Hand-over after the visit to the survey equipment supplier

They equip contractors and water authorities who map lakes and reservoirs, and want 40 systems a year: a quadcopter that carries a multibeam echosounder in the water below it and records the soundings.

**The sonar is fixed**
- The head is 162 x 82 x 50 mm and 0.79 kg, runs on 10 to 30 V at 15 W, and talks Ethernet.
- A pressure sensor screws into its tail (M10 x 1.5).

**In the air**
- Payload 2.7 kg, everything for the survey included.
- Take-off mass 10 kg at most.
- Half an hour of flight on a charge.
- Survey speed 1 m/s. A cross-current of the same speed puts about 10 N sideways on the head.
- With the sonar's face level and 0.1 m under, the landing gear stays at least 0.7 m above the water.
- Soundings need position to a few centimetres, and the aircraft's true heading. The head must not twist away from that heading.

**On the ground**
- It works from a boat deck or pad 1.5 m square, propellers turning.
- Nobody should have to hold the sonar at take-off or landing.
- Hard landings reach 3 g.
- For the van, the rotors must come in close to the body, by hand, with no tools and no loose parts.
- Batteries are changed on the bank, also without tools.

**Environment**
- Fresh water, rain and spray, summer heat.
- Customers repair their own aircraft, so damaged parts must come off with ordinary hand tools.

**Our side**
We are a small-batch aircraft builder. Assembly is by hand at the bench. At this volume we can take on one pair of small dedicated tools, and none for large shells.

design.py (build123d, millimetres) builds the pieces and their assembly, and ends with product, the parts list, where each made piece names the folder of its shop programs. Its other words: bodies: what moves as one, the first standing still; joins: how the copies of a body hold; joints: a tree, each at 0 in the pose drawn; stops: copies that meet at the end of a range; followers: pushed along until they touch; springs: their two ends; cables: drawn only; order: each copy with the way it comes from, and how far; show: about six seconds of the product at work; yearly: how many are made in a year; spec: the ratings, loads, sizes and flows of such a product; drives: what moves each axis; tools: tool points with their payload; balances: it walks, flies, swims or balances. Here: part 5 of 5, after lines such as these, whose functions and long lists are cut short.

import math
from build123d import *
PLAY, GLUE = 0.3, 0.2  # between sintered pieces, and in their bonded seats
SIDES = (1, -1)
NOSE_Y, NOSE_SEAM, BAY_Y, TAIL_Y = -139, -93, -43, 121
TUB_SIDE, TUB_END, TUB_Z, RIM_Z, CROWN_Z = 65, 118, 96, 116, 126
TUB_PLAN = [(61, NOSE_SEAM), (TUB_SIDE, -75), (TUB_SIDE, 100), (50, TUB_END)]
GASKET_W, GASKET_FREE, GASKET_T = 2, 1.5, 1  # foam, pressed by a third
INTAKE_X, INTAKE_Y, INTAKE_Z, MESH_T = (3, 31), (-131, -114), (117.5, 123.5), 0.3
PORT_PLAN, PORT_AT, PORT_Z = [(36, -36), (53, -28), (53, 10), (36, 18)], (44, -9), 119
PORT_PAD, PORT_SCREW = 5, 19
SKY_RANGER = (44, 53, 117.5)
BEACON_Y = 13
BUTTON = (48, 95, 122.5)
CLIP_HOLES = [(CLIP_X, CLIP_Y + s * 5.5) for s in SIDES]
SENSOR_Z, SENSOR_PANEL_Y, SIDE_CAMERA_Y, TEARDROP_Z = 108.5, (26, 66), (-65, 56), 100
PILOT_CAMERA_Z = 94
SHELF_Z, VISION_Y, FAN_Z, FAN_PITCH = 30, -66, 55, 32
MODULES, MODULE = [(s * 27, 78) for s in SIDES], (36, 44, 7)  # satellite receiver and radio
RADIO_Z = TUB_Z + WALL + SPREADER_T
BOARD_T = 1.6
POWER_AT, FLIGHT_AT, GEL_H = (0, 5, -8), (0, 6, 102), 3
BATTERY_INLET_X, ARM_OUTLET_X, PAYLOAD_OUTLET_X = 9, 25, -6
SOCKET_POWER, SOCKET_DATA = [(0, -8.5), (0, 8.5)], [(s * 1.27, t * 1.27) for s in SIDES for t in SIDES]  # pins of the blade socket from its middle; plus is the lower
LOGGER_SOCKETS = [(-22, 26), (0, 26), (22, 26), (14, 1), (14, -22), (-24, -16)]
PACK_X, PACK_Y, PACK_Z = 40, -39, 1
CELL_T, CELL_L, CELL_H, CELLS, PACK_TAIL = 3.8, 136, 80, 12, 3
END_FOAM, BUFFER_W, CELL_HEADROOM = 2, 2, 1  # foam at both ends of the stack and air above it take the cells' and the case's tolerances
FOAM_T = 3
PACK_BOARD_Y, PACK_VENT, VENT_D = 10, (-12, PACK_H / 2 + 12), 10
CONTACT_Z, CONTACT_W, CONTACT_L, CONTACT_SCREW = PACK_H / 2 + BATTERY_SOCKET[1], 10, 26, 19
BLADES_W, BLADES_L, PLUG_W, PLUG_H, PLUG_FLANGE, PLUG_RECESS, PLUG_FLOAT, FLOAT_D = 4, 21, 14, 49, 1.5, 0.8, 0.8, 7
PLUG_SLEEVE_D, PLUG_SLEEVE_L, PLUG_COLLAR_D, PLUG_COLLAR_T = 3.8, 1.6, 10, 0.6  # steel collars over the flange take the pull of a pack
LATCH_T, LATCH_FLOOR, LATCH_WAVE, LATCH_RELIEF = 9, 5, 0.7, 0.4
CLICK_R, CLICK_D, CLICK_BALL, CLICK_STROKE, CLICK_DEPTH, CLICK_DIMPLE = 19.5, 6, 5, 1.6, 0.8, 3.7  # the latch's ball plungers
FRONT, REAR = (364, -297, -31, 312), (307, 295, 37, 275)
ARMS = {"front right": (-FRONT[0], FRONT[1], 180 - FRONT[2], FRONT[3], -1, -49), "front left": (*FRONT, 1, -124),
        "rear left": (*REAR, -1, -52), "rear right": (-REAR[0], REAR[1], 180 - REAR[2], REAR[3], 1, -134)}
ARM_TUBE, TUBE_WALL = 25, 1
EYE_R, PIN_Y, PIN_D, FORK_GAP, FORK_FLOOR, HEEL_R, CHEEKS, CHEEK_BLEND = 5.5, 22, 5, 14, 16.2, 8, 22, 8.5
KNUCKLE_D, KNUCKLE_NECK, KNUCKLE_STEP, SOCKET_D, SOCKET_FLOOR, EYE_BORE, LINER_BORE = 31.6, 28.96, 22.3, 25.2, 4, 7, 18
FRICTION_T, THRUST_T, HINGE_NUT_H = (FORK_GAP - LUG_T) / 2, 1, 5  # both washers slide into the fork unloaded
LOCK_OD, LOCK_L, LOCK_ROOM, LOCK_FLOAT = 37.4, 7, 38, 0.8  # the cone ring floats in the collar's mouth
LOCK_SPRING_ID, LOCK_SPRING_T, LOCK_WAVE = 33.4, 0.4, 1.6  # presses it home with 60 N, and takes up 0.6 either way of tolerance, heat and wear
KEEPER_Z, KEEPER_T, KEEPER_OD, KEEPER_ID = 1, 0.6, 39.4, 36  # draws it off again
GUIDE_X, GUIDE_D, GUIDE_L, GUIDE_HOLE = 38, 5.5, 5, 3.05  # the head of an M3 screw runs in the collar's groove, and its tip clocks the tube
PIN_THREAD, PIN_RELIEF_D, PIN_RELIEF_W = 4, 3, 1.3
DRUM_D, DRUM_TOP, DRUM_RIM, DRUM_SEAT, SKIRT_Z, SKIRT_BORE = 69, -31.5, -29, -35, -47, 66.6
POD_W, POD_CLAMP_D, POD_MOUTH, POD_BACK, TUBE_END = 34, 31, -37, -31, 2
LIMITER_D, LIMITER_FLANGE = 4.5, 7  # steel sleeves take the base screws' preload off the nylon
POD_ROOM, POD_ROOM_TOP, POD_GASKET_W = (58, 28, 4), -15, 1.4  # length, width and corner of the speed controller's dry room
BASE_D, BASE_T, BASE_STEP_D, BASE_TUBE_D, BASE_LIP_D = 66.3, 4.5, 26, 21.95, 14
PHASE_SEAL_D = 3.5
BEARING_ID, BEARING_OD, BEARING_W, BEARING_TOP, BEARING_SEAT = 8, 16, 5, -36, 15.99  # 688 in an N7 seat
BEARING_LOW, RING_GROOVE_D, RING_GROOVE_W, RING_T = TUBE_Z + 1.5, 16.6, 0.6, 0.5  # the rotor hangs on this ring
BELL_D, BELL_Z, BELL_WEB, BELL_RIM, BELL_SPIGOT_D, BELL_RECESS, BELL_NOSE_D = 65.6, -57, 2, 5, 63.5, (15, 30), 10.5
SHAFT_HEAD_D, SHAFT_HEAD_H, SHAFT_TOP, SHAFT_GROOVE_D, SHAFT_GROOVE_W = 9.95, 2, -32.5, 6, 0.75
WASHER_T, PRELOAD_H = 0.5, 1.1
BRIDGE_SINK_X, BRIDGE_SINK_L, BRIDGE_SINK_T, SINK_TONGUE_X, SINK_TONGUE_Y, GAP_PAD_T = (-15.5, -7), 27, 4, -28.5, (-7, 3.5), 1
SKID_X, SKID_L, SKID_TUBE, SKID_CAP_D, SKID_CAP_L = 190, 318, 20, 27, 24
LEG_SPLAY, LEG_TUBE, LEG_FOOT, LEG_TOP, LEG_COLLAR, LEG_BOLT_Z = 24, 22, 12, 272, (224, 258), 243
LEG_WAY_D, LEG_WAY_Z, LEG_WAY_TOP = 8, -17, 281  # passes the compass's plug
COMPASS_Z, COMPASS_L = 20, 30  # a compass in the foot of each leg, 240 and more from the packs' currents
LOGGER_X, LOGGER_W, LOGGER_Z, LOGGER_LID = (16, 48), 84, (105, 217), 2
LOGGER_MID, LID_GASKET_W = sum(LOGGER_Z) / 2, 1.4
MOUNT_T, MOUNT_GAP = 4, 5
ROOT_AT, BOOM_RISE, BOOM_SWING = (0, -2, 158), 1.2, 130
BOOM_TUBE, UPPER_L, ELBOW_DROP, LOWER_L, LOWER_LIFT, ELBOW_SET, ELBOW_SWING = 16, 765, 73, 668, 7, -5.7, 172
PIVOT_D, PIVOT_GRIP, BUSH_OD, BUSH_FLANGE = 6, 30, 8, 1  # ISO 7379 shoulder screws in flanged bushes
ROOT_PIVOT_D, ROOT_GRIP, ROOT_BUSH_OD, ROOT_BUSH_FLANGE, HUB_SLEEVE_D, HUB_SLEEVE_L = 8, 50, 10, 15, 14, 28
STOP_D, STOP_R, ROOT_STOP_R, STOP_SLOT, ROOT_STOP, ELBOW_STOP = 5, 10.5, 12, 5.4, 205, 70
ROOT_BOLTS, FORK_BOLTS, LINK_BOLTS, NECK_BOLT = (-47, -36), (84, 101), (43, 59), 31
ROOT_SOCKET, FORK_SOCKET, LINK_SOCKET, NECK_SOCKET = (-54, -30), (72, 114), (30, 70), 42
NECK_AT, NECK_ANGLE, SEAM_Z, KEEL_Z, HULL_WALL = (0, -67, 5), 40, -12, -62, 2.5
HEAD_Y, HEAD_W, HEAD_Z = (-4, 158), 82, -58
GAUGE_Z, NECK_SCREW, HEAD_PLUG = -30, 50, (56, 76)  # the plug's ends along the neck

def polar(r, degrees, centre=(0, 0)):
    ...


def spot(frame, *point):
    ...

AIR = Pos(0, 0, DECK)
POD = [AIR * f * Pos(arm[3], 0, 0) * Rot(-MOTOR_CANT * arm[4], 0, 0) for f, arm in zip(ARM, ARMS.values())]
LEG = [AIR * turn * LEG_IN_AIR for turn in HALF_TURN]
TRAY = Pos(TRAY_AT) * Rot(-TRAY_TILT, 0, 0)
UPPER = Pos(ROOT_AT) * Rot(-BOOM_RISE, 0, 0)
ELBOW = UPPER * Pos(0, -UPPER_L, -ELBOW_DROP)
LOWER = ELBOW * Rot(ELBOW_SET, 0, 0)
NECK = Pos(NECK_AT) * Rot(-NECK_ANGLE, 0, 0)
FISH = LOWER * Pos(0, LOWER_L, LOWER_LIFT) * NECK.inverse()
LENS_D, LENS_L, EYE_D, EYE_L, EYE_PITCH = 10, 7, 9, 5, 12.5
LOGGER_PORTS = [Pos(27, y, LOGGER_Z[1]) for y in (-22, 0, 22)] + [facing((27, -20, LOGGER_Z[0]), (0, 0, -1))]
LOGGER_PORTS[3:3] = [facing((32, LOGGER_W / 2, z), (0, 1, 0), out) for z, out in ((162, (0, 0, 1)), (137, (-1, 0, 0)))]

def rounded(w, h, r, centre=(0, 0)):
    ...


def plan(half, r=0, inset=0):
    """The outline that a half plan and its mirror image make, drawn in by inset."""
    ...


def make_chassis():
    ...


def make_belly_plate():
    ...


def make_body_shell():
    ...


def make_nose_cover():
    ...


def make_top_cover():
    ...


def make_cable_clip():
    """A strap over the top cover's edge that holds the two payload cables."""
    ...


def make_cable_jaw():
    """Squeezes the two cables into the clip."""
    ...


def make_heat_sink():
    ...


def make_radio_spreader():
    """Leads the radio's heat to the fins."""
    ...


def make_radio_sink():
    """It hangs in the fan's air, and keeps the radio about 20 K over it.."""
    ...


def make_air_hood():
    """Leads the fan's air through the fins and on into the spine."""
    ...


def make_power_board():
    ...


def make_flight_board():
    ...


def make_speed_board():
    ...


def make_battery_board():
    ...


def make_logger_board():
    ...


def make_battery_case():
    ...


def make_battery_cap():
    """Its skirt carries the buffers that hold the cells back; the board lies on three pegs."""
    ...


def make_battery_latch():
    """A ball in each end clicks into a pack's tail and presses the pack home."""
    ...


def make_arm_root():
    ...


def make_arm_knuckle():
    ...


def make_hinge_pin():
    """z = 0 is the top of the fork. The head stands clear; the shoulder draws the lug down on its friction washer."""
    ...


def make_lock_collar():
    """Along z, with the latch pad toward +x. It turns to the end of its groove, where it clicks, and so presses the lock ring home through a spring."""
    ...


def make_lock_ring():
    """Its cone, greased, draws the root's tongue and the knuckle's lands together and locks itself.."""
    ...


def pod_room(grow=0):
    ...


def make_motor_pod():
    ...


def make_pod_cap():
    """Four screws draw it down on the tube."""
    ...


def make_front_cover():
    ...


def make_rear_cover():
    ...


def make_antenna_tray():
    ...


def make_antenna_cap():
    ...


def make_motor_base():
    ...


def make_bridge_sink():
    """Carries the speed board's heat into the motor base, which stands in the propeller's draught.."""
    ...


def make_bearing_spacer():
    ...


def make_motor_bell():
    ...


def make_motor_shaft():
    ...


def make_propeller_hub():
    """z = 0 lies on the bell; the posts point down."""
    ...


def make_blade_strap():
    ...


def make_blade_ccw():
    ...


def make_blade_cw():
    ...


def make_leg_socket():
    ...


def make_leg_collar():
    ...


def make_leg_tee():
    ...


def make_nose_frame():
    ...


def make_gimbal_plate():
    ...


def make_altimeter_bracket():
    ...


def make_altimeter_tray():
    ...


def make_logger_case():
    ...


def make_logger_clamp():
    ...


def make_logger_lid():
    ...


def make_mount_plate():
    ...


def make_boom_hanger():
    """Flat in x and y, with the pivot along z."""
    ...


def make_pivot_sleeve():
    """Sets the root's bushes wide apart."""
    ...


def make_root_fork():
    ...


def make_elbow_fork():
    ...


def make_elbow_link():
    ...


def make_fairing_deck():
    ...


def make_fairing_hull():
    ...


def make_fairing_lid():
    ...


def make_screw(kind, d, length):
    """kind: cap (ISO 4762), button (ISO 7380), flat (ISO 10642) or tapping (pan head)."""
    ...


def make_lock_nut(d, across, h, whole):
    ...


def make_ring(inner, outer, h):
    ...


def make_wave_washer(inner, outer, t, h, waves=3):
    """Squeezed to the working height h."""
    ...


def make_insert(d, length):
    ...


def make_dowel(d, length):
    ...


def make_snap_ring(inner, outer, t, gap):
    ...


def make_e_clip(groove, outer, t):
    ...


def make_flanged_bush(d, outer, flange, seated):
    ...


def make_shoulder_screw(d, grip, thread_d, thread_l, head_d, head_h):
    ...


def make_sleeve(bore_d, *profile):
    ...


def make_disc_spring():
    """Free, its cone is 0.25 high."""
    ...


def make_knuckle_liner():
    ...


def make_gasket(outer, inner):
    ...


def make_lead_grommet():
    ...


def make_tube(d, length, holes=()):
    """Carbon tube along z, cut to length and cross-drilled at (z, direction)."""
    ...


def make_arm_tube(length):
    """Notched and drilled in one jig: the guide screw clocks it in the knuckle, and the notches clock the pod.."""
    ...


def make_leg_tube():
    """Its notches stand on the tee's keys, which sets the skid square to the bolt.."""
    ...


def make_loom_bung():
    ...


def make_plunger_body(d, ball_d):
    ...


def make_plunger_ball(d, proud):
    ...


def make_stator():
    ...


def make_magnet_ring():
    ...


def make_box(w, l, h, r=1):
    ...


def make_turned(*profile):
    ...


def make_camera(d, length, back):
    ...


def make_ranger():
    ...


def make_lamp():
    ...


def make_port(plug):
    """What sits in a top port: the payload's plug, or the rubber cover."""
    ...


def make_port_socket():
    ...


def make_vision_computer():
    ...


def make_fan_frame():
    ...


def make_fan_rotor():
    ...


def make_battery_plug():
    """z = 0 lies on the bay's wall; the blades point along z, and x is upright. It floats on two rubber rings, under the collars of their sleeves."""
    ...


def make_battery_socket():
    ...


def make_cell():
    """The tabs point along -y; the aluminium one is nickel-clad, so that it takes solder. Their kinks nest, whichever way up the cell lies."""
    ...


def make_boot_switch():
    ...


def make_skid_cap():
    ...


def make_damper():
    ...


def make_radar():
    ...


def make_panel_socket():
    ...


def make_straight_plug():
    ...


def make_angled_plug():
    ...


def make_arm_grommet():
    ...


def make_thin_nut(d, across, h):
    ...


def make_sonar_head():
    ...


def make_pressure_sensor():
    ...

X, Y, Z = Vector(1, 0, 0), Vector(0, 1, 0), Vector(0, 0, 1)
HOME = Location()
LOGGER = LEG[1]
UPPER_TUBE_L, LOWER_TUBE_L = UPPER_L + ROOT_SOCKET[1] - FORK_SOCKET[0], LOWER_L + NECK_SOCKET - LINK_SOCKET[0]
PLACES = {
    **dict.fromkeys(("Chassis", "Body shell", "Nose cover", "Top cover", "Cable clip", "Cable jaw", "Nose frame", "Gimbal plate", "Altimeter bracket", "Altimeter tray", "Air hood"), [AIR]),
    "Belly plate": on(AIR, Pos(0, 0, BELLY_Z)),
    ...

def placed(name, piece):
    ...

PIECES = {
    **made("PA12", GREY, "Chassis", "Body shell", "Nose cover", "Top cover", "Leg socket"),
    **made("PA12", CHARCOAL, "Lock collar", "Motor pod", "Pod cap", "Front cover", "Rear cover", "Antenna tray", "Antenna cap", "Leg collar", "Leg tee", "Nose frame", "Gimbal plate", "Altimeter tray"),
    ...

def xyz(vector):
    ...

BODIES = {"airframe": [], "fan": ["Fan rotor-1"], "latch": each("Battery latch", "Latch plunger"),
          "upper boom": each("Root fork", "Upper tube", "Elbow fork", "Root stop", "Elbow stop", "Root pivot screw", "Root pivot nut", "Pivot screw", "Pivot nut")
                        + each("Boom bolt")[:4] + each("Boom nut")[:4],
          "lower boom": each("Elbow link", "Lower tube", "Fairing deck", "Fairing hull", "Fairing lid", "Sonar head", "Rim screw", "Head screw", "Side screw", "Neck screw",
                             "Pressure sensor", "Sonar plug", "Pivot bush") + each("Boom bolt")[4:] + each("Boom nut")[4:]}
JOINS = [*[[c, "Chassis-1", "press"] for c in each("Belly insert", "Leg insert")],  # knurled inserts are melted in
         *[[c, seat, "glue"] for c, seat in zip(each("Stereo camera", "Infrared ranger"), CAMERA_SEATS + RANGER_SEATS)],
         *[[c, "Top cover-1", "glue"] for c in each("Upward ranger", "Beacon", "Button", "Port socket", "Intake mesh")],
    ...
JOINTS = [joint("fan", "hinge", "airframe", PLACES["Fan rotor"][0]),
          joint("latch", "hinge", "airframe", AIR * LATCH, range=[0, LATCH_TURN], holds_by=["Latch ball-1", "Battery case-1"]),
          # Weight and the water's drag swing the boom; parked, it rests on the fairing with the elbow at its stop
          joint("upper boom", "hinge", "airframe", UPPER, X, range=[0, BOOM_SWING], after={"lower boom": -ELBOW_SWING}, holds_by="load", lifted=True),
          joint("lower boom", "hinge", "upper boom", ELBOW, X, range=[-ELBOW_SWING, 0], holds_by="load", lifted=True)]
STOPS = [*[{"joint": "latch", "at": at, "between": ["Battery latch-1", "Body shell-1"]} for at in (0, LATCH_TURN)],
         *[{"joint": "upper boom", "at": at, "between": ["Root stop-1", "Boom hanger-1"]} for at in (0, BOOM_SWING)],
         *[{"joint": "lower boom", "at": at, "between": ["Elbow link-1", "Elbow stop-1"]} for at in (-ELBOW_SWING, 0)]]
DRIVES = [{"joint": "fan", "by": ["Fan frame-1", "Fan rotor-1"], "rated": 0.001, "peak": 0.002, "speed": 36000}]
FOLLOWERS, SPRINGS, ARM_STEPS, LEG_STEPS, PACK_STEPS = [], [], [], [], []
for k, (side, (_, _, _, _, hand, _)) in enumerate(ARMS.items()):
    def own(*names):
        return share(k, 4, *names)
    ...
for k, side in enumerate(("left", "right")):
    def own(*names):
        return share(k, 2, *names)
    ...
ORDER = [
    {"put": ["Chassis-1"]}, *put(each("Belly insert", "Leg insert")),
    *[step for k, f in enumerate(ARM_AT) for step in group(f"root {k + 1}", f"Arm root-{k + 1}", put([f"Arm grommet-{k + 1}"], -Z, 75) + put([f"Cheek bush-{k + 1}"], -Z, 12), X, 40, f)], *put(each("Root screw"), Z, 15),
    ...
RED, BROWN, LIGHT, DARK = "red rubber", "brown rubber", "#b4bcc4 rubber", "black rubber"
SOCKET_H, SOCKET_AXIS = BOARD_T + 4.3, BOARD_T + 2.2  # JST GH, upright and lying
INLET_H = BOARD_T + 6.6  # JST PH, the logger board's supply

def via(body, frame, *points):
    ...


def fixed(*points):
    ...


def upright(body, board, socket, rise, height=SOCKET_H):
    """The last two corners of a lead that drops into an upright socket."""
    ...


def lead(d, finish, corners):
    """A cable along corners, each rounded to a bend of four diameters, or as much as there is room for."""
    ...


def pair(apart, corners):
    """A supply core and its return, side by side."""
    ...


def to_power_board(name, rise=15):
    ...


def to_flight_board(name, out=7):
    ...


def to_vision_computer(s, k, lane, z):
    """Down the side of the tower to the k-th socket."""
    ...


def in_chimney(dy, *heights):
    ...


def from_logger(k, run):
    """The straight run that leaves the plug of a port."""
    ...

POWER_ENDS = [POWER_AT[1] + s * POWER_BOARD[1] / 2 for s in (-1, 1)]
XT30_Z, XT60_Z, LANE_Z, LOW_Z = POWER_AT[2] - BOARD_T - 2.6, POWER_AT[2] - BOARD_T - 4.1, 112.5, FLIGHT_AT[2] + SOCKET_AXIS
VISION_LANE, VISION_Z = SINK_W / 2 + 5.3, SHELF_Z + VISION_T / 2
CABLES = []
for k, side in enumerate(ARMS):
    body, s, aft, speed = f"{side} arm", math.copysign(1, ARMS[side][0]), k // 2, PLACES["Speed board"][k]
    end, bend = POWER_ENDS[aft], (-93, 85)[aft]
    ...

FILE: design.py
for k, (s, side) in enumerate(zip(SIDES, ("left", "right"))):
    x, z = s * PACK_X, PACK_Z + CONTACT_Z
    for finish, t, (_, pole) in zip((RED, DARK), SIDES, SOCKET_POWER):  # red leaves the lower pole, which meets the pack's plus
        inlet, y = s * BATTERY_INLET_X + t * 3.6, -67 + 5 * t
        CABLES += [lead(3.5, finish, fixed((x, BAY_Y - 7, z + pole), (x, y, z + pole), (x, y, 9), (inlet, -80.5 + t * 2, XT60_Z), (inlet, POWER_ENDS[0], XT60_Z)))]
    CABLES += [lead(2, LIGHT, fixed((x, BAY_Y - 7, z), (x, -67, z), (x, -67, 18), (s * 34, -67, 6), (s * 34, -67, -24.6)) + to_power_board(f"{side} battery")),
               lead(1.6, LIGHT, via("airframe", LEG[k], (0, 0, COMPASS_Z + COMPASS_L), (0, 0, 90), *[(*polar(6.5, 90 * n), 110 + 14 * n) for n in range(6)], (0, 5, LEG_BOLT_Z + 8), (0, 0, LEG_TOP - 4), (0, 0, LEG_WAY_TOP))
                    + fixed((s * 48, 0, LEG_WAY_Z), (s * 38, 0, -26)) + to_power_board(f"{side} compass", 18)),
               lead(1.2, DARK, fixed((s * 51, -121, 98), (s * 51, -111, 98), (s * 50, -110, 66), (s * 40, -103, 66), (s * 42, -102, 96)) + to_vision_computer(s, 1, 42, 96)),
               lead(1.2, DARK, fixed((s * 55, -65, SENSOR_Z)) + to_vision_computer(s, 5, 50.5, SENSOR_Z)),
               lead(1.2, DARK, fixed((s * 55, 56, SENSOR_Z), (s * 50.5, 56, SENSOR_Z), (s * 50.5, 40, LANE_Z)) + to_vision_computer(s, 7, 50.5, LANE_Z)),
               lead(1.2, DARK, fixed((s * 36, 108, SENSOR_Z), (s * 36, 100, SENSOR_Z), (s * 48.5, 84, LANE_Z)) + to_vision_computer(s, 6, 48.5, LANE_Z)),
               lead(1.2, DARK, fixed((s * 26, 94, 117), (s * 26, 94, LANE_Z), (s * 12, 90, LANE_Z), (s * 12, 66, 114), (s * 28, 66, 114), (s * 30, 82, 114), (s * 46.5, 78, LANE_Z))
                    + to_vision_computer(s, 4, 46.5, LANE_Z)),
               lead(1.2, DARK, fixed((s * 25, 96, -31), (s * 25, 96, -26), (s * 12, 70, -30), (s * 40, 30, -30), (s * 12, -20, -30)) + to_vision_computer(s, 2, VISION_LANE, -30)),
               lead(1.4, LIGHT, fixed((s * 56, -3, SENSOR_Z), (s * 51, -3, SENSOR_Z)) + to_flight_board(f"{side} ranger", 5)),
               lead(1.4, LIGHT, fixed((s * SKY_RANGER[0], *SKY_RANGER[1:]), (s * SKY_RANGER[0], SKY_RANGER[1], SENSOR_Z), (s * 42, 80, SENSOR_Z), (s * 53, 80, SENSOR_Z))
                    + to_flight_board(f"{side} upward ranger", 14)),
               lead(1.4, LIGHT, fixed((s * BUTTON[0], BUTTON[1], BUTTON[2] - 7), (s * BUTTON[0], BUTTON[1], 100), (s * BUTTON[0], 8, 100), (s * 58, 8, 102))
                    + to_flight_board(f"{side} button", 17)),
               *pair(X, fixed((s * 23, MODULES[0][1] - 22, 104)) + to_flight_board(("satellite receiver", "radio")[k])[1:])]

CABLES += [
    lead(3, LIGHT, to_power_board("trunk", 17)[::-1] + in_chimney(-9, -25, 107) + to_flight_board("trunk", 12)),
    lead(1.4, LIGHT, fixed((0, 96, -30), (0, 96, -24.6), (22, 76, -27), (-30, 66, -27)) + to_power_board("belly ranger")),
    lead(1.4, LIGHT, fixed((0, TUB_END - 9, SENSOR_Z), (0, 103, SENSOR_Z), (-7, 90, SENSOR_Z), (-6, 60, SENSOR_Z)) + to_flight_board("tail ranger", 5)),
    lead(1.4, LIGHT, fixed((26, -131, 93), (26, -122, 93), (28, -122, 62), (28, -106, 62), (26, -103, 93), (26, -80, 93)) + to_flight_board("nose ranger", 20)),
    lead(1.4, RED, fixed((12, NOSE_SEAM - 7, FAN_Z + 20), (12, NOSE_SEAM - 7, 86), (12, -80, 86)) + to_flight_board("fan", 16)),
    lead(1.4, LIGHT, fixed((0, BEACON_Y, CROWN_Z - 7), (0, BEACON_Y, 114.3), (24, BEACON_Y, 114.3), (24, -14, 114), (0, -14, 113), (0, BEACON_Y, 113), (0, BEACON_Y, FLIGHT_AT[2] + SOCKET_H))),
    lead(1.2, DARK, fixed((0, NOSE_Y + 18, PILOT_CAMERA_Z), (0, -114, PILOT_CAMERA_Z), (-30, -114, 90), (-30, -102, 90), (0, -102, PILOT_CAMERA_Z), (0, -84, PILOT_CAMERA_Z))
         + to_vision_computer(1, 0, VISION_LANE, 88)),
    lead(1.2, BROWN, fixed((-31, 60, RADIO_Z + MODULE[2]), (-31, 60, LANE_Z)) + to_vision_computer(-1, 3, 31, LANE_Z)),
    *pair((X - Y) / 1.6, to_vision_computer(-1, 0, VISION_LANE + 1, LOW_Z)[::-1] + to_flight_board("vision computer", 26)),
    lead(1.6, LIGHT, fixed((-44, -13, PORT_Z - PORT_PAD), (-44, -13, 108.5), (-40, -54, 108), (-52, -54, 104)) + to_flight_board("port", 14)),
    lead(3, RED, fixed((PAYLOAD_OUTLET_X, POWER_ENDS[1], XT30_Z)) + in_chimney(5, XT30_Z, 111) + fixed((-36, 48, 110), (-44, 28, 102), (-44, -8.5, 101), (-44, -8.5, PORT_Z - PORT_PAD))),
    lead(2.6, DARK, fixed((-44, -21, PORT_Z + 21), (-46, -21, 160), (-68, 0, 160), (-78, -6, 136), (*CLIP_HOLES[0], 142), (*CLIP_HOLES[0], 120))),
    lead(3, DARK, fixed((-48, -31, PORT_Z + 12), (-48, -40, PORT_Z + 15), (*CLIP_HOLES[1], 140), (*CLIP_HOLES[1], 120))),
    lead(5, LIGHT, fixed((*CLIP_HOLES[0], 120), (*CLIP_HOLES[0], 86), (-92, 14, 28)) + from_logger(0, 22)[::-1]),
    lead(5, LIGHT, fixed((*CLIP_HOLES[1], 120), (*CLIP_HOLES[1], 84), (-92, -48, 25), (-110, -69, -42)) + from_logger(3, 18)[::-1]),
    lead(4, LIGHT, via("airframe", AIR * TRAY, (0, -4, -11), (0, 14, -11)) + fixed((-24, -165, -98), (-60, -125, -108), (-62, -70, -122), (-84, -54, -100)) + from_logger(4, 26)[::-1]),
    lead(4, DARK, from_logger(5, 24) + via("airframe", HOME, (-165, 38, 42), (-110, 44, 70), (-72, 34, 130))
         + via("upper boom", UPPER, (-44, -11, 8), (0, -26, 4), (0, -62, 4), (0, -300, 2)) + via("upper boom", ELBOW, (4, 125, ELBOW_DROP), (4, 70, ELBOW_DROP), (2, 44, ELBOW_DROP))
         + via("lower boom", LOWER, *[(0, *polar(15.5, a)) for a in (150, 210, 270)], (3.8, 33, LOWER_LIFT), (3.8, 100, LOWER_LIFT))
         + via("lower boom", FISH * NECK, (3.8, NECK_BOLT + 4, 0), (0, HEAD_PLUG[0] - 5, 0), (0, HEAD_PLUG[0], 0))),
    *[lead(1.6, LIGHT, via("airframe", LOGGER * port, (0, 0, -8), (0, 0, -12)) + upright("airframe", PLACES["Logger board"][0], socket, 18, SOCKET_H if k else INLET_H))
      for k, (port, socket) in enumerate(zip(LOGGER_PORTS, LOGGER_SOCKETS))],
]


def spin(turns):
    return {"fan": 360 * turns, **{f"{side} rotor": -360 * turns * arm[4] for side, arm in ARMS.items()}}


if __name__ == "__main__":
    assembly = Compound(children=[
        *placed("Chassis", make_chassis()),  # Chassis
        *placed("Body shell", make_body_shell()),  # Body shell
        *placed("Nose cover", make_nose_cover()),  # Nose cover
        *placed("Top cover", make_top_cover()),  # Top cover
        *placed("Cable clip", make_cable_clip()),  # Cable clip
        *placed("Cable jaw", make_cable_jaw()),  # Cable jaw
        *placed("Nose frame", make_nose_frame()),  # Nose frame
        *placed("Gimbal plate", make_gimbal_plate()),  # Gimbal plate
        *placed("Altimeter bracket", make_altimeter_bracket()),  # Altimeter bracket
        *placed("Altimeter tray", make_altimeter_tray()),  # Altimeter tray
        *placed("Belly plate", make_belly_plate()),  # Belly plate
        *placed("Belly screw", make_screw("tapping", 2.9, 9.5)),  # Belly screw
        *placed("Belly insert", make_insert(4, 6)),  # Belly insert
        *placed("Shell screw", make_screw("tapping", 2.9, 9.5)),  # Shell screw
        *placed("Nose screw", make_screw("tapping", 2.2, 9.5)),  # Nose screw
        *placed("Cover screw", make_screw("tapping", 2.2, 9.5)),  # Cover screw
        *placed("Power board", make_power_board()),  # Power board
        *placed("Power board screw", make_screw("tapping", 2.9, 8)),  # Power board screw
        *placed("Flight board", make_flight_board()),  # Flight board
        *placed("Gel grommet", make_sleeve(2.2, (5, -GEL_H), (7, -1.5), (7, 0), (4.3, 0), (4.3, BOARD_T), (7, BOARD_T), (7, BOARD_T + 1.5), (5, BOARD_T + GEL_H))),  # Gel grommet
        *placed("Gel washer", make_ring(2.7, 6, WASHER_T)),  # Gel washer
        *placed("Flight board screw", make_screw("tapping", 2.2, 13)),  # Flight board screw
        *placed("Cover gasket", make_gasket(plan(TUB_PLAN, 3), plan(TUB_PLAN, 1, GASKET_W))),  # Cover gasket
        *placed("Intake mesh", make_box(INTAKE_X[1] - INTAKE_X[0] - 2 * GLUE, INTAKE_Z[1] - INTAKE_Z[0] + 1, MESH_T, 0.5)),  # Intake mesh
        *placed("Lead grommet", make_lead_grommet()),  # Lead grommet
        *placed("Air hood", make_air_hood()),  # Air hood
        *placed("Satellite receiver", make_box(*MODULE)),  # Satellite receiver
        *placed("Radio module", make_box(*MODULE)),  # Radio module
        *placed("Radio spreader", make_radio_spreader()),  # Radio spreader
        *placed("Radio sink", make_radio_sink()),  # Radio sink
        *placed("Vision computer", make_vision_computer()),  # Vision computer
        *placed("Heat sink", make_heat_sink()),  # Heat sink
        *placed("Sink screw", make_screw("tapping", 2.9, 19)),  # Sink screw
        *placed("Fan frame", make_fan_frame()),  # Fan frame
        *placed("Fan rotor", make_fan_rotor()),  # Fan rotor
        *placed("Fan screw", make_screw("tapping", 2.9, 16)),  # Fan screw
        *placed("Stereo camera", make_camera(LENS_D, LENS_L, 3)),  # Stereo camera
        *placed("Pilot camera", make_camera(22, 6, 12)),  # Pilot camera
        *placed("Infrared ranger", make_ranger()),  # Infrared ranger

        *placed("Upward ranger", make_box(14, 44, 6, 2)),  # Upward ranger
        *placed("Beacon", make_turned((12, -8), (12, 0), (15, 0), (15, 2), (12, 4.5), (6, 6))),  # Beacon
        *placed("Button", make_turned((7, -7), (7, 0), (9, 0), (9, 1.5), (7, 2.2))),  # Button
        *placed("Port cover", make_port(False)),  # Port cover
        *placed("Port socket", make_port_socket()),  # Port socket
        *placed("Port plug", make_port(True)),  # Port plug
        *placed("Port insert", make_insert(2.5, 4)),  # Port insert
        *placed("Port screw", make_screw("cap", 2.5, 8)),  # Port screw
        *placed("Clip insert", make_insert(3, 4)),  # Clip insert
        *placed("Thumb screw", make_turned((3, -8), (3, 0), (7, 0), (7, 7), (8, 7), (8, 13), (7, 14))),  # Thumb screw
        *placed("Clip screw", make_screw("tapping", 2.2, 9.5)),  # Clip screw
        *placed("Battery plug", make_battery_plug()),  # Battery plug
        *placed("Plug grommet", make_ring(PLUG_SLEEVE_D, FLOAT_D + 0.2, PLUG_FLANGE)),  # Plug grommet
        *placed("Plug sleeve", make_sleeve(2.3, (PLUG_SLEEVE_D, 0), (PLUG_SLEEVE_D, PLUG_SLEEVE_L), (PLUG_COLLAR_D, PLUG_SLEEVE_L), (PLUG_COLLAR_D, PLUG_SLEEVE_L + PLUG_COLLAR_T))),  # Plug sleeve
        *placed("Plug screw", make_screw("tapping", 2.2, 8)),  # Plug screw
        *placed("Battery latch", make_battery_latch()),  # Battery latch
        *placed("Latch plunger", make_plunger_body(CLICK_D, CLICK_BALL)),  # Latch plunger
        *placed("Latch ball", make_plunger_ball(CLICK_BALL, LATCH_RELIEF + CLICK_DEPTH)),  # Latch ball
        *placed("Latch spring", make_wave_washer(6.4, 12, 0.15, LATCH_WAVE)),  # Latch spring
        *placed("Latch washer", make_ring(3.2, 12, 1)),  # Latch washer
        *placed("Latch screw", make_screw("tapping", 2.9, 9.5)),  # Latch screw
        *placed("Battery case", make_battery_case()),  # Battery case
        *placed("Battery cap", make_battery_cap()),  # Battery cap
        *placed("Cell", make_cell()),  # Cell
        *placed("Cell pad", make_box(CELL_L - 2, CELL_H - 6, FOAM_T)),  # Cell pad
        *placed("Tail pad", make_box(45, CELL_H - 6, END_FOAM)),  # Tail pad
        *placed("Cell buffer", make_box(45, BUFFER_W, END_FOAM, 0.3)),  # Cell buffer
        *placed("Boot switch", make_boot_switch()),  # Boot switch
        *placed("Pack vent", make_turned((VENT_D, 0), (VENT_D, 0.3))),  # Pack vent
        *placed("Battery board", make_battery_board()),  # Battery board
        *placed("Battery socket", make_battery_socket()),  # Battery socket
        *placed("Arm root", make_arm_root()),  # Arm root
        *placed("Arm knuckle", make_arm_knuckle()),  # Arm knuckle
        *placed("Root screw", make_screw("button", 3, 8)),  # Root screw
        *placed("Arm grommet", make_arm_grommet()),  # Arm grommet
        *placed("Eye bush", make_ring(PIN_D + 0.02, EYE_BORE + 0.03, 10)),  # Eye bush
        *placed("Cheek bush", make_ring(PIN_D + 0.02, EYE_BORE + 0.03, (CHEEKS - FORK_GAP) / 2)),  # Cheek bush
        *placed("Knuckle liner", make_knuckle_liner()),  # Knuckle liner
        *placed("Friction washer", make_ring(5.2, 10, FRICTION_T)),  # Friction washer
        *placed("Fold spring", make_disc_spring()),  # Fold spring
        *placed("Hinge pin", make_hinge_pin()),  # Hinge pin
        *placed("Hinge washer", make_ring(5.3, 10, THRUST_T)),  # Hinge washer
        *placed("Hinge nut", make_lock_nut(PIN_THREAD, 7, 3.2, HINGE_NUT_H)),  # Hinge nut
        *placed("Lock collar", make_lock_collar()),  # Lock collar
        *placed("Lock ring", make_lock_ring()),  # Lock ring
        *placed("Lock spring", make_wave_washer(LOCK_SPRING_ID, LOCK_OD, LOCK_SPRING_T, LOCK_WAVE, 4)),  # Lock spring
        *placed("Ring keeper", make_snap_ring(KEEPER_ID, KEEPER_OD, KEEPER_T, 8)),  # Ring keeper
        *placed("Guide screw", make_screw("cap", 3, GUIDE_L)),  # Guide screw
        *placed("Plunger body", make_plunger_body(4, 2.5)),  # Plunger body
        *placed("Plunger ball", make_plunger_ball(2.5, 0.8)),  # Plunger ball
        *placed("Front arm tube", make_arm_tube(FRONT[3] + TUBE_END - SOCKET_FLOOR)),  # Front arm tube
        *placed("Rear arm tube", make_arm_tube(REAR[3] + TUBE_END - SOCKET_FLOOR)),  # Rear arm tube
        *placed("Loom bung", make_loom_bung()),  # Loom bung
        *placed("Motor pod", make_motor_pod()),  # Motor pod
        *placed("Motor base", make_motor_base()),  # Motor base
        *placed("Stator", make_stator()),  # Stator
        *placed("Pod cap", make_pod_cap()),  # Pod cap
        *placed("Cap screw", make_screw("tapping", 2.9, 16)),  # Cap screw
        *placed("Pod gasket", make_gasket(pod_room(POD_GASKET_W), pod_room())),  # Pod gasket
        *placed("Phase seal", make_sleeve(1.8, (PHASE_SEAL_D - 0.3, 0), (PHASE_SEAL_D + 0.3, 1), (PHASE_SEAL_D + 0.3, BASE_T))),  # Phase seal
        *placed("Front cover", make_front_cover()),  # Front cover
        *placed("Rear cover", make_rear_cover()),  # Rear cover
        *placed("Pod screw", make_screw("tapping", 2.2, 8)),  # Pod screw
        *placed("Lamp", make_lamp()),  # Lamp
        *placed("Radio antenna", make_turned((7, 0), (7, 50))),  # Radio antenna
        *placed("Antenna tray", make_antenna_tray()),  # Antenna tray
        *placed("Satellite antenna", make_turned((38, 0), (38, 12), (34, 14), (34, 35))),  # Satellite antenna
        *placed("Antenna cap", make_antenna_cap()),  # Antenna cap
        *placed("Base limiter", make_sleeve(3.2, (LIMITER_D, DRUM_SEAT - DRUM_TOP), (LIMITER_D, 0), (LIMITER_FLANGE, 0), (LIMITER_FLANGE, WASHER_T))),  # Base limiter
        *placed("Base screw", make_screw("button", 3, 8)),  # Base screw
        *placed("Speed board", make_speed_board()),  # Speed board
        *placed("Board spacer", make_ring(2.7, 5, 5)),  # Board spacer
        *placed("Bridge sink", make_bridge_sink()),  # Bridge sink
        *placed("Sink spacer", make_ring(2.7, 5, GAP_PAD_T)),  # Sink spacer
        *placed("Gap pad", make_box(BRIDGE_SINK_X[1] - BRIDGE_SINK_X[0], BRIDGE_SINK_L, GAP_PAD_T)),  # Gap pad
        *placed("Speed board screw", make_screw("cap", 2.5, 10)),  # Speed board screw
        *placed("Bearing outer ring", make_ring(11, BEARING_OD, BEARING_W)),  # Bearing outer ring
        *placed("Bearing inner ring", make_ring(BEARING_ID, 10.6, BEARING_W)),  # Bearing inner ring
        *placed("Bearing spacer", make_bearing_spacer()),  # Bearing spacer
        *placed("Retaining ring", make_snap_ring(14.3, RING_GROOVE_D, RING_T, 4)),  # Retaining ring
        *placed("Motor bell", make_motor_bell()),  # Motor bell
        *placed("Magnet ring", make_magnet_ring()),  # Magnet ring
        *placed("Motor shaft", make_motor_shaft()),  # Motor shaft
        *placed("Preload washer", make_wave_washer(8.2, 10.6, 0.2, PRELOAD_H)),  # Preload washer
        *placed("Shaft clip", make_e_clip(SHAFT_GROOVE_D, 12, 0.7)),  # Shaft clip
        *placed("Propeller hub", make_propeller_hub()),  # Propeller hub
        *placed("Hub screw", make_screw("flat", 3, 8)),  # Hub screw
        *placed("Blade strap", make_blade_strap()),  # Blade strap
        *placed("Strap screw", make_screw("button", 3, 10)),  # Strap screw
        *placed("Blade washer", make_ring(6.2, 14, WASHER_T)),  # Blade washer
        *placed("Blade spring", make_wave_washer(6.4, 12, 0.15, WASHER_T)),  # Blade spring
        *placed("Blade CCW", make_blade_ccw()),  # Blade CCW
        *placed("Blade CW", make_blade_cw()),  # Blade CW
        *placed("Leg socket", make_leg_socket()),  # Leg socket
        *placed("Leg insert", make_insert(3, 6)),  # Leg insert
        *placed("Leg screw", make_screw("button", 3, 12)),  # Leg screw
        *placed("Leg collar", make_leg_collar()),  # Leg collar
        *placed("Leg tee", make_leg_tee()),  # Leg tee
        *placed("Leg tube", make_leg_tube()),  # Leg tube
        *placed("Compass", make_turned((LEG_TUBE - 2 * TUBE_WALL - PLAY, 0), (LEG_TUBE - 2 * TUBE_WALL - PLAY, COMPASS_L - 2), (8, COMPASS_L))),  # Compass
        *placed("Leg bolt", make_screw("button", 3, 35)),  # Leg bolt
        *placed("Leg nut", make_lock_nut(3, 5.5, 2.4, 4)),  # Leg nut
        *placed("Skid tube", make_tube(SKID_TUBE, SKID_L - 8)),  # Skid tube
        *placed("Skid cap", make_skid_cap()),  # Skid cap
        *placed("Frame screw", make_screw("tapping", 2.9, 13)),  # Frame screw
        *placed("Damper", make_damper()),  # Damper
        *placed("Gimbal screw", make_screw("tapping", 2.9, 13)),  # Gimbal screw
        *placed("Tray screw", make_screw("tapping", 2.9, 9.5)),  # Tray screw
        *placed("Radar altimeter", make_radar()),  # Radar altimeter
        *placed("Radar screw", make_screw("flat", 3, 8)),  # Radar screw
        *placed("Logger case", make_logger_case()),  # Logger case
        *placed("Logger clamp", make_logger_clamp()),  # Logger clamp
        *placed("Clamp screw", make_screw("tapping", 2.9, 13)),  # Clamp screw
        *placed("Logger board", make_logger_board()),  # Logger board
        *placed("Logger board screw", make_screw("tapping", 2.2, 6.5)),  # Logger board screw
        *placed("Logger lid", make_logger_lid()),  # Logger lid
        *placed("Logger lid screw", make_screw("tapping", 2.2, 6.5)),  # Logger lid screw
        *placed("Logger gasket", make_gasket(*[rounded(LOGGER_W - 2 * w, LOGGER_Z[1] - LOGGER_Z[0] - 2 * w, 4 - w) for w in (0, LID_GASKET_W)])),  # Logger gasket
        *placed("Power socket", make_panel_socket()),  # Power socket
        *placed("Serial socket", make_panel_socket()),  # Serial socket
        *placed("Bus socket", make_panel_socket()),  # Bus socket
        *placed("Aircraft socket", make_panel_socket()),  # Aircraft socket
        *placed("Panel socket", make_panel_socket()),  # Panel socket
        *placed("Power plug", make_straight_plug()),  # Power plug
        *placed("Cable plug", make_straight_plug()),  # Cable plug
        *placed("Aircraft plug", make_angled_plug()),  # Aircraft plug
        *placed("Altimeter plug", make_angled_plug()),  # Altimeter plug
        *placed("Socket cap", make_turned((8, 0.5), (8, 6), (14, 6), (14, 10), (12, 11))),  # Socket cap
        *placed("Panel nut", make_thin_nut(10, 12, 2.5)),  # Panel nut
        *placed("Mount plate", make_mount_plate()),  # Mount plate
        *placed("Mount spacer", make_ring(4.3, 8, MOUNT_GAP)),  # Mount spacer
        *placed("Mount screw", make_screw("button", 4, 16)),  # Mount screw
        *placed("Boom hanger", make_boom_hanger()),  # Boom hanger
        *placed("Hanger screw", make_screw("button", 5, 12)),  # Hanger screw
        *placed("Pivot sleeve", make_pivot_sleeve()),  # Pivot sleeve
        *placed("Root bush", make_flanged_bush(ROOT_PIVOT_D, ROOT_BUSH_OD, ROOT_BUSH_FLANGE, 9)),  # Root bush
        *placed("Root pivot screw", make_shoulder_screw(ROOT_PIVOT_D, ROOT_GRIP, 6, 11, 13, 5.5)),  # Root pivot screw
        *placed("Root pivot nut", make_lock_nut(6, 10, 5.2, 7)),  # Root pivot nut
        *placed("Pivot bush", make_flanged_bush(PIVOT_D, BUSH_OD, 12, 5)),  # Pivot bush
        *placed("Pivot screw", make_shoulder_screw(PIVOT_D, PIVOT_GRIP, 5, 9.5, 10, 4.5)),  # Pivot screw
        *placed("Pivot nut", make_lock_nut(5, 8, 4.7, 6.2)),  # Pivot nut
        *placed("Root stop", make_dowel(STOP_D, 32)),  # Root stop
        *placed("Elbow stop", make_dowel(STOP_D, 40)),  # Elbow stop
        *placed("Root fork", make_root_fork()),  # Root fork
        *placed("Upper tube", make_tube(BOOM_TUBE, UPPER_TUBE_L, [(ROOT_SOCKET[1] - y, X) for y in ROOT_BOLTS] + [(UPPER_TUBE_L + FORK_SOCKET[0] - y, Y) for y in FORK_BOLTS])),  # Upper tube
        *placed("Elbow fork", make_elbow_fork()),  # Elbow fork
        *placed("Elbow link", make_elbow_link()),  # Elbow link
        *placed("Lower tube", make_tube(BOOM_TUBE, LOWER_TUBE_L, [(y - LINK_SOCKET[0], Y) for y in (*LINK_BOLTS, LOWER_L + NECK_BOLT)])),  # Lower tube
        *placed("Boom bolt", make_screw("button", 3, 25)),  # Boom bolt
        *placed("Boom nut", make_lock_nut(3, 5.5, 2.4, 4)),  # Boom nut
        *placed("Fairing deck", make_fairing_deck()),  # Fairing deck
        *placed("Fairing hull", make_fairing_hull()),  # Fairing hull
        *placed("Sonar head", make_sonar_head()),  # Sonar head
        *placed("Sonar plug", make_turned((8, -5.5), (8, 0), (11, 0), (11, 8), (9, 9), (6, HEAD_PLUG[1] - HEAD_PLUG[0]))),  # Sonar plug
        *placed("Fairing lid", make_fairing_lid()),  # Fairing lid
        *placed("Rim screw", make_screw("tapping", 2.2, 6.5)),  # Rim screw
        *placed("Head screw", make_screw("cap", 3, 10)),  # Head screw
        *placed("Side screw", make_screw("button", 4, 12)),  # Side screw
        *placed("Neck screw", make_screw("tapping", 2.9, 9.5)),  # Neck screw
        *placed("Pressure sensor", make_pressure_sensor()),  # Pressure sensor
    ])

product = {
    "name": "Survey quadcopter with multibeam echosounder",
    "yearly": 40,
    "pieces": PIECES, "bodies": BODIES, "joins": JOINS, "joints": JOINTS, "stops": STOPS, "followers": FOLLOWERS, "springs": SPRINGS, "drives": DRIVES, "cables": CABLES, "order": ORDER,
    "balances": True,
    "tools": [{"on": "Sonar head-1", "at": xyz(spot(FISH, 0, sum(HEAD_Y) / 2, KEEL_Z)), "payload_kg": 0}, {"on": "Mount plate-1", "at": list(ROOT_AT), "payload_kg": 2.7}],
    "show": [{"move": spin(2), "seconds": 1, "steady": True},
             {"move": {**spin(6), "upper boom": 35, "lower boom": -100}, "seconds": 1.5, "steady": True},
             {"move": {**spin(10), "upper boom": 88, "lower boom": -ELBOW_SWING}, "seconds": 1.5, "steady": True},
             {"move": {**spin(15), "upper boom": 125, "lower boom": -160}, "seconds": 2, "steady": True}],
    "spec": {"grams": 8800, "volts": 44.4, "watts": 1050, "run_hours": 0.5,  # 3.7 kg aircraft, two 1.35 kg packs, 2.4 kg payload
             # A rotor at full thrust, a skid in a 3 g landing, and water across the fairing at 1 m/s
             "loads": [{"on": "Motor bell-2", "newtons": 45, "way": xyz(Z), "at": xyz(spot(POD[1], 0, 0, BELL_Z))},
                       {"on": "Skid tube-1", "newtons": 130, "way": xyz(Z), "at": xyz(LEG[0].position)},
                       {"on": "Fairing hull-1", "newtons": 10, "way": xyz(X), "at": xyz(spot(FISH, 0, 80, GAUGE_Z))}]},
}
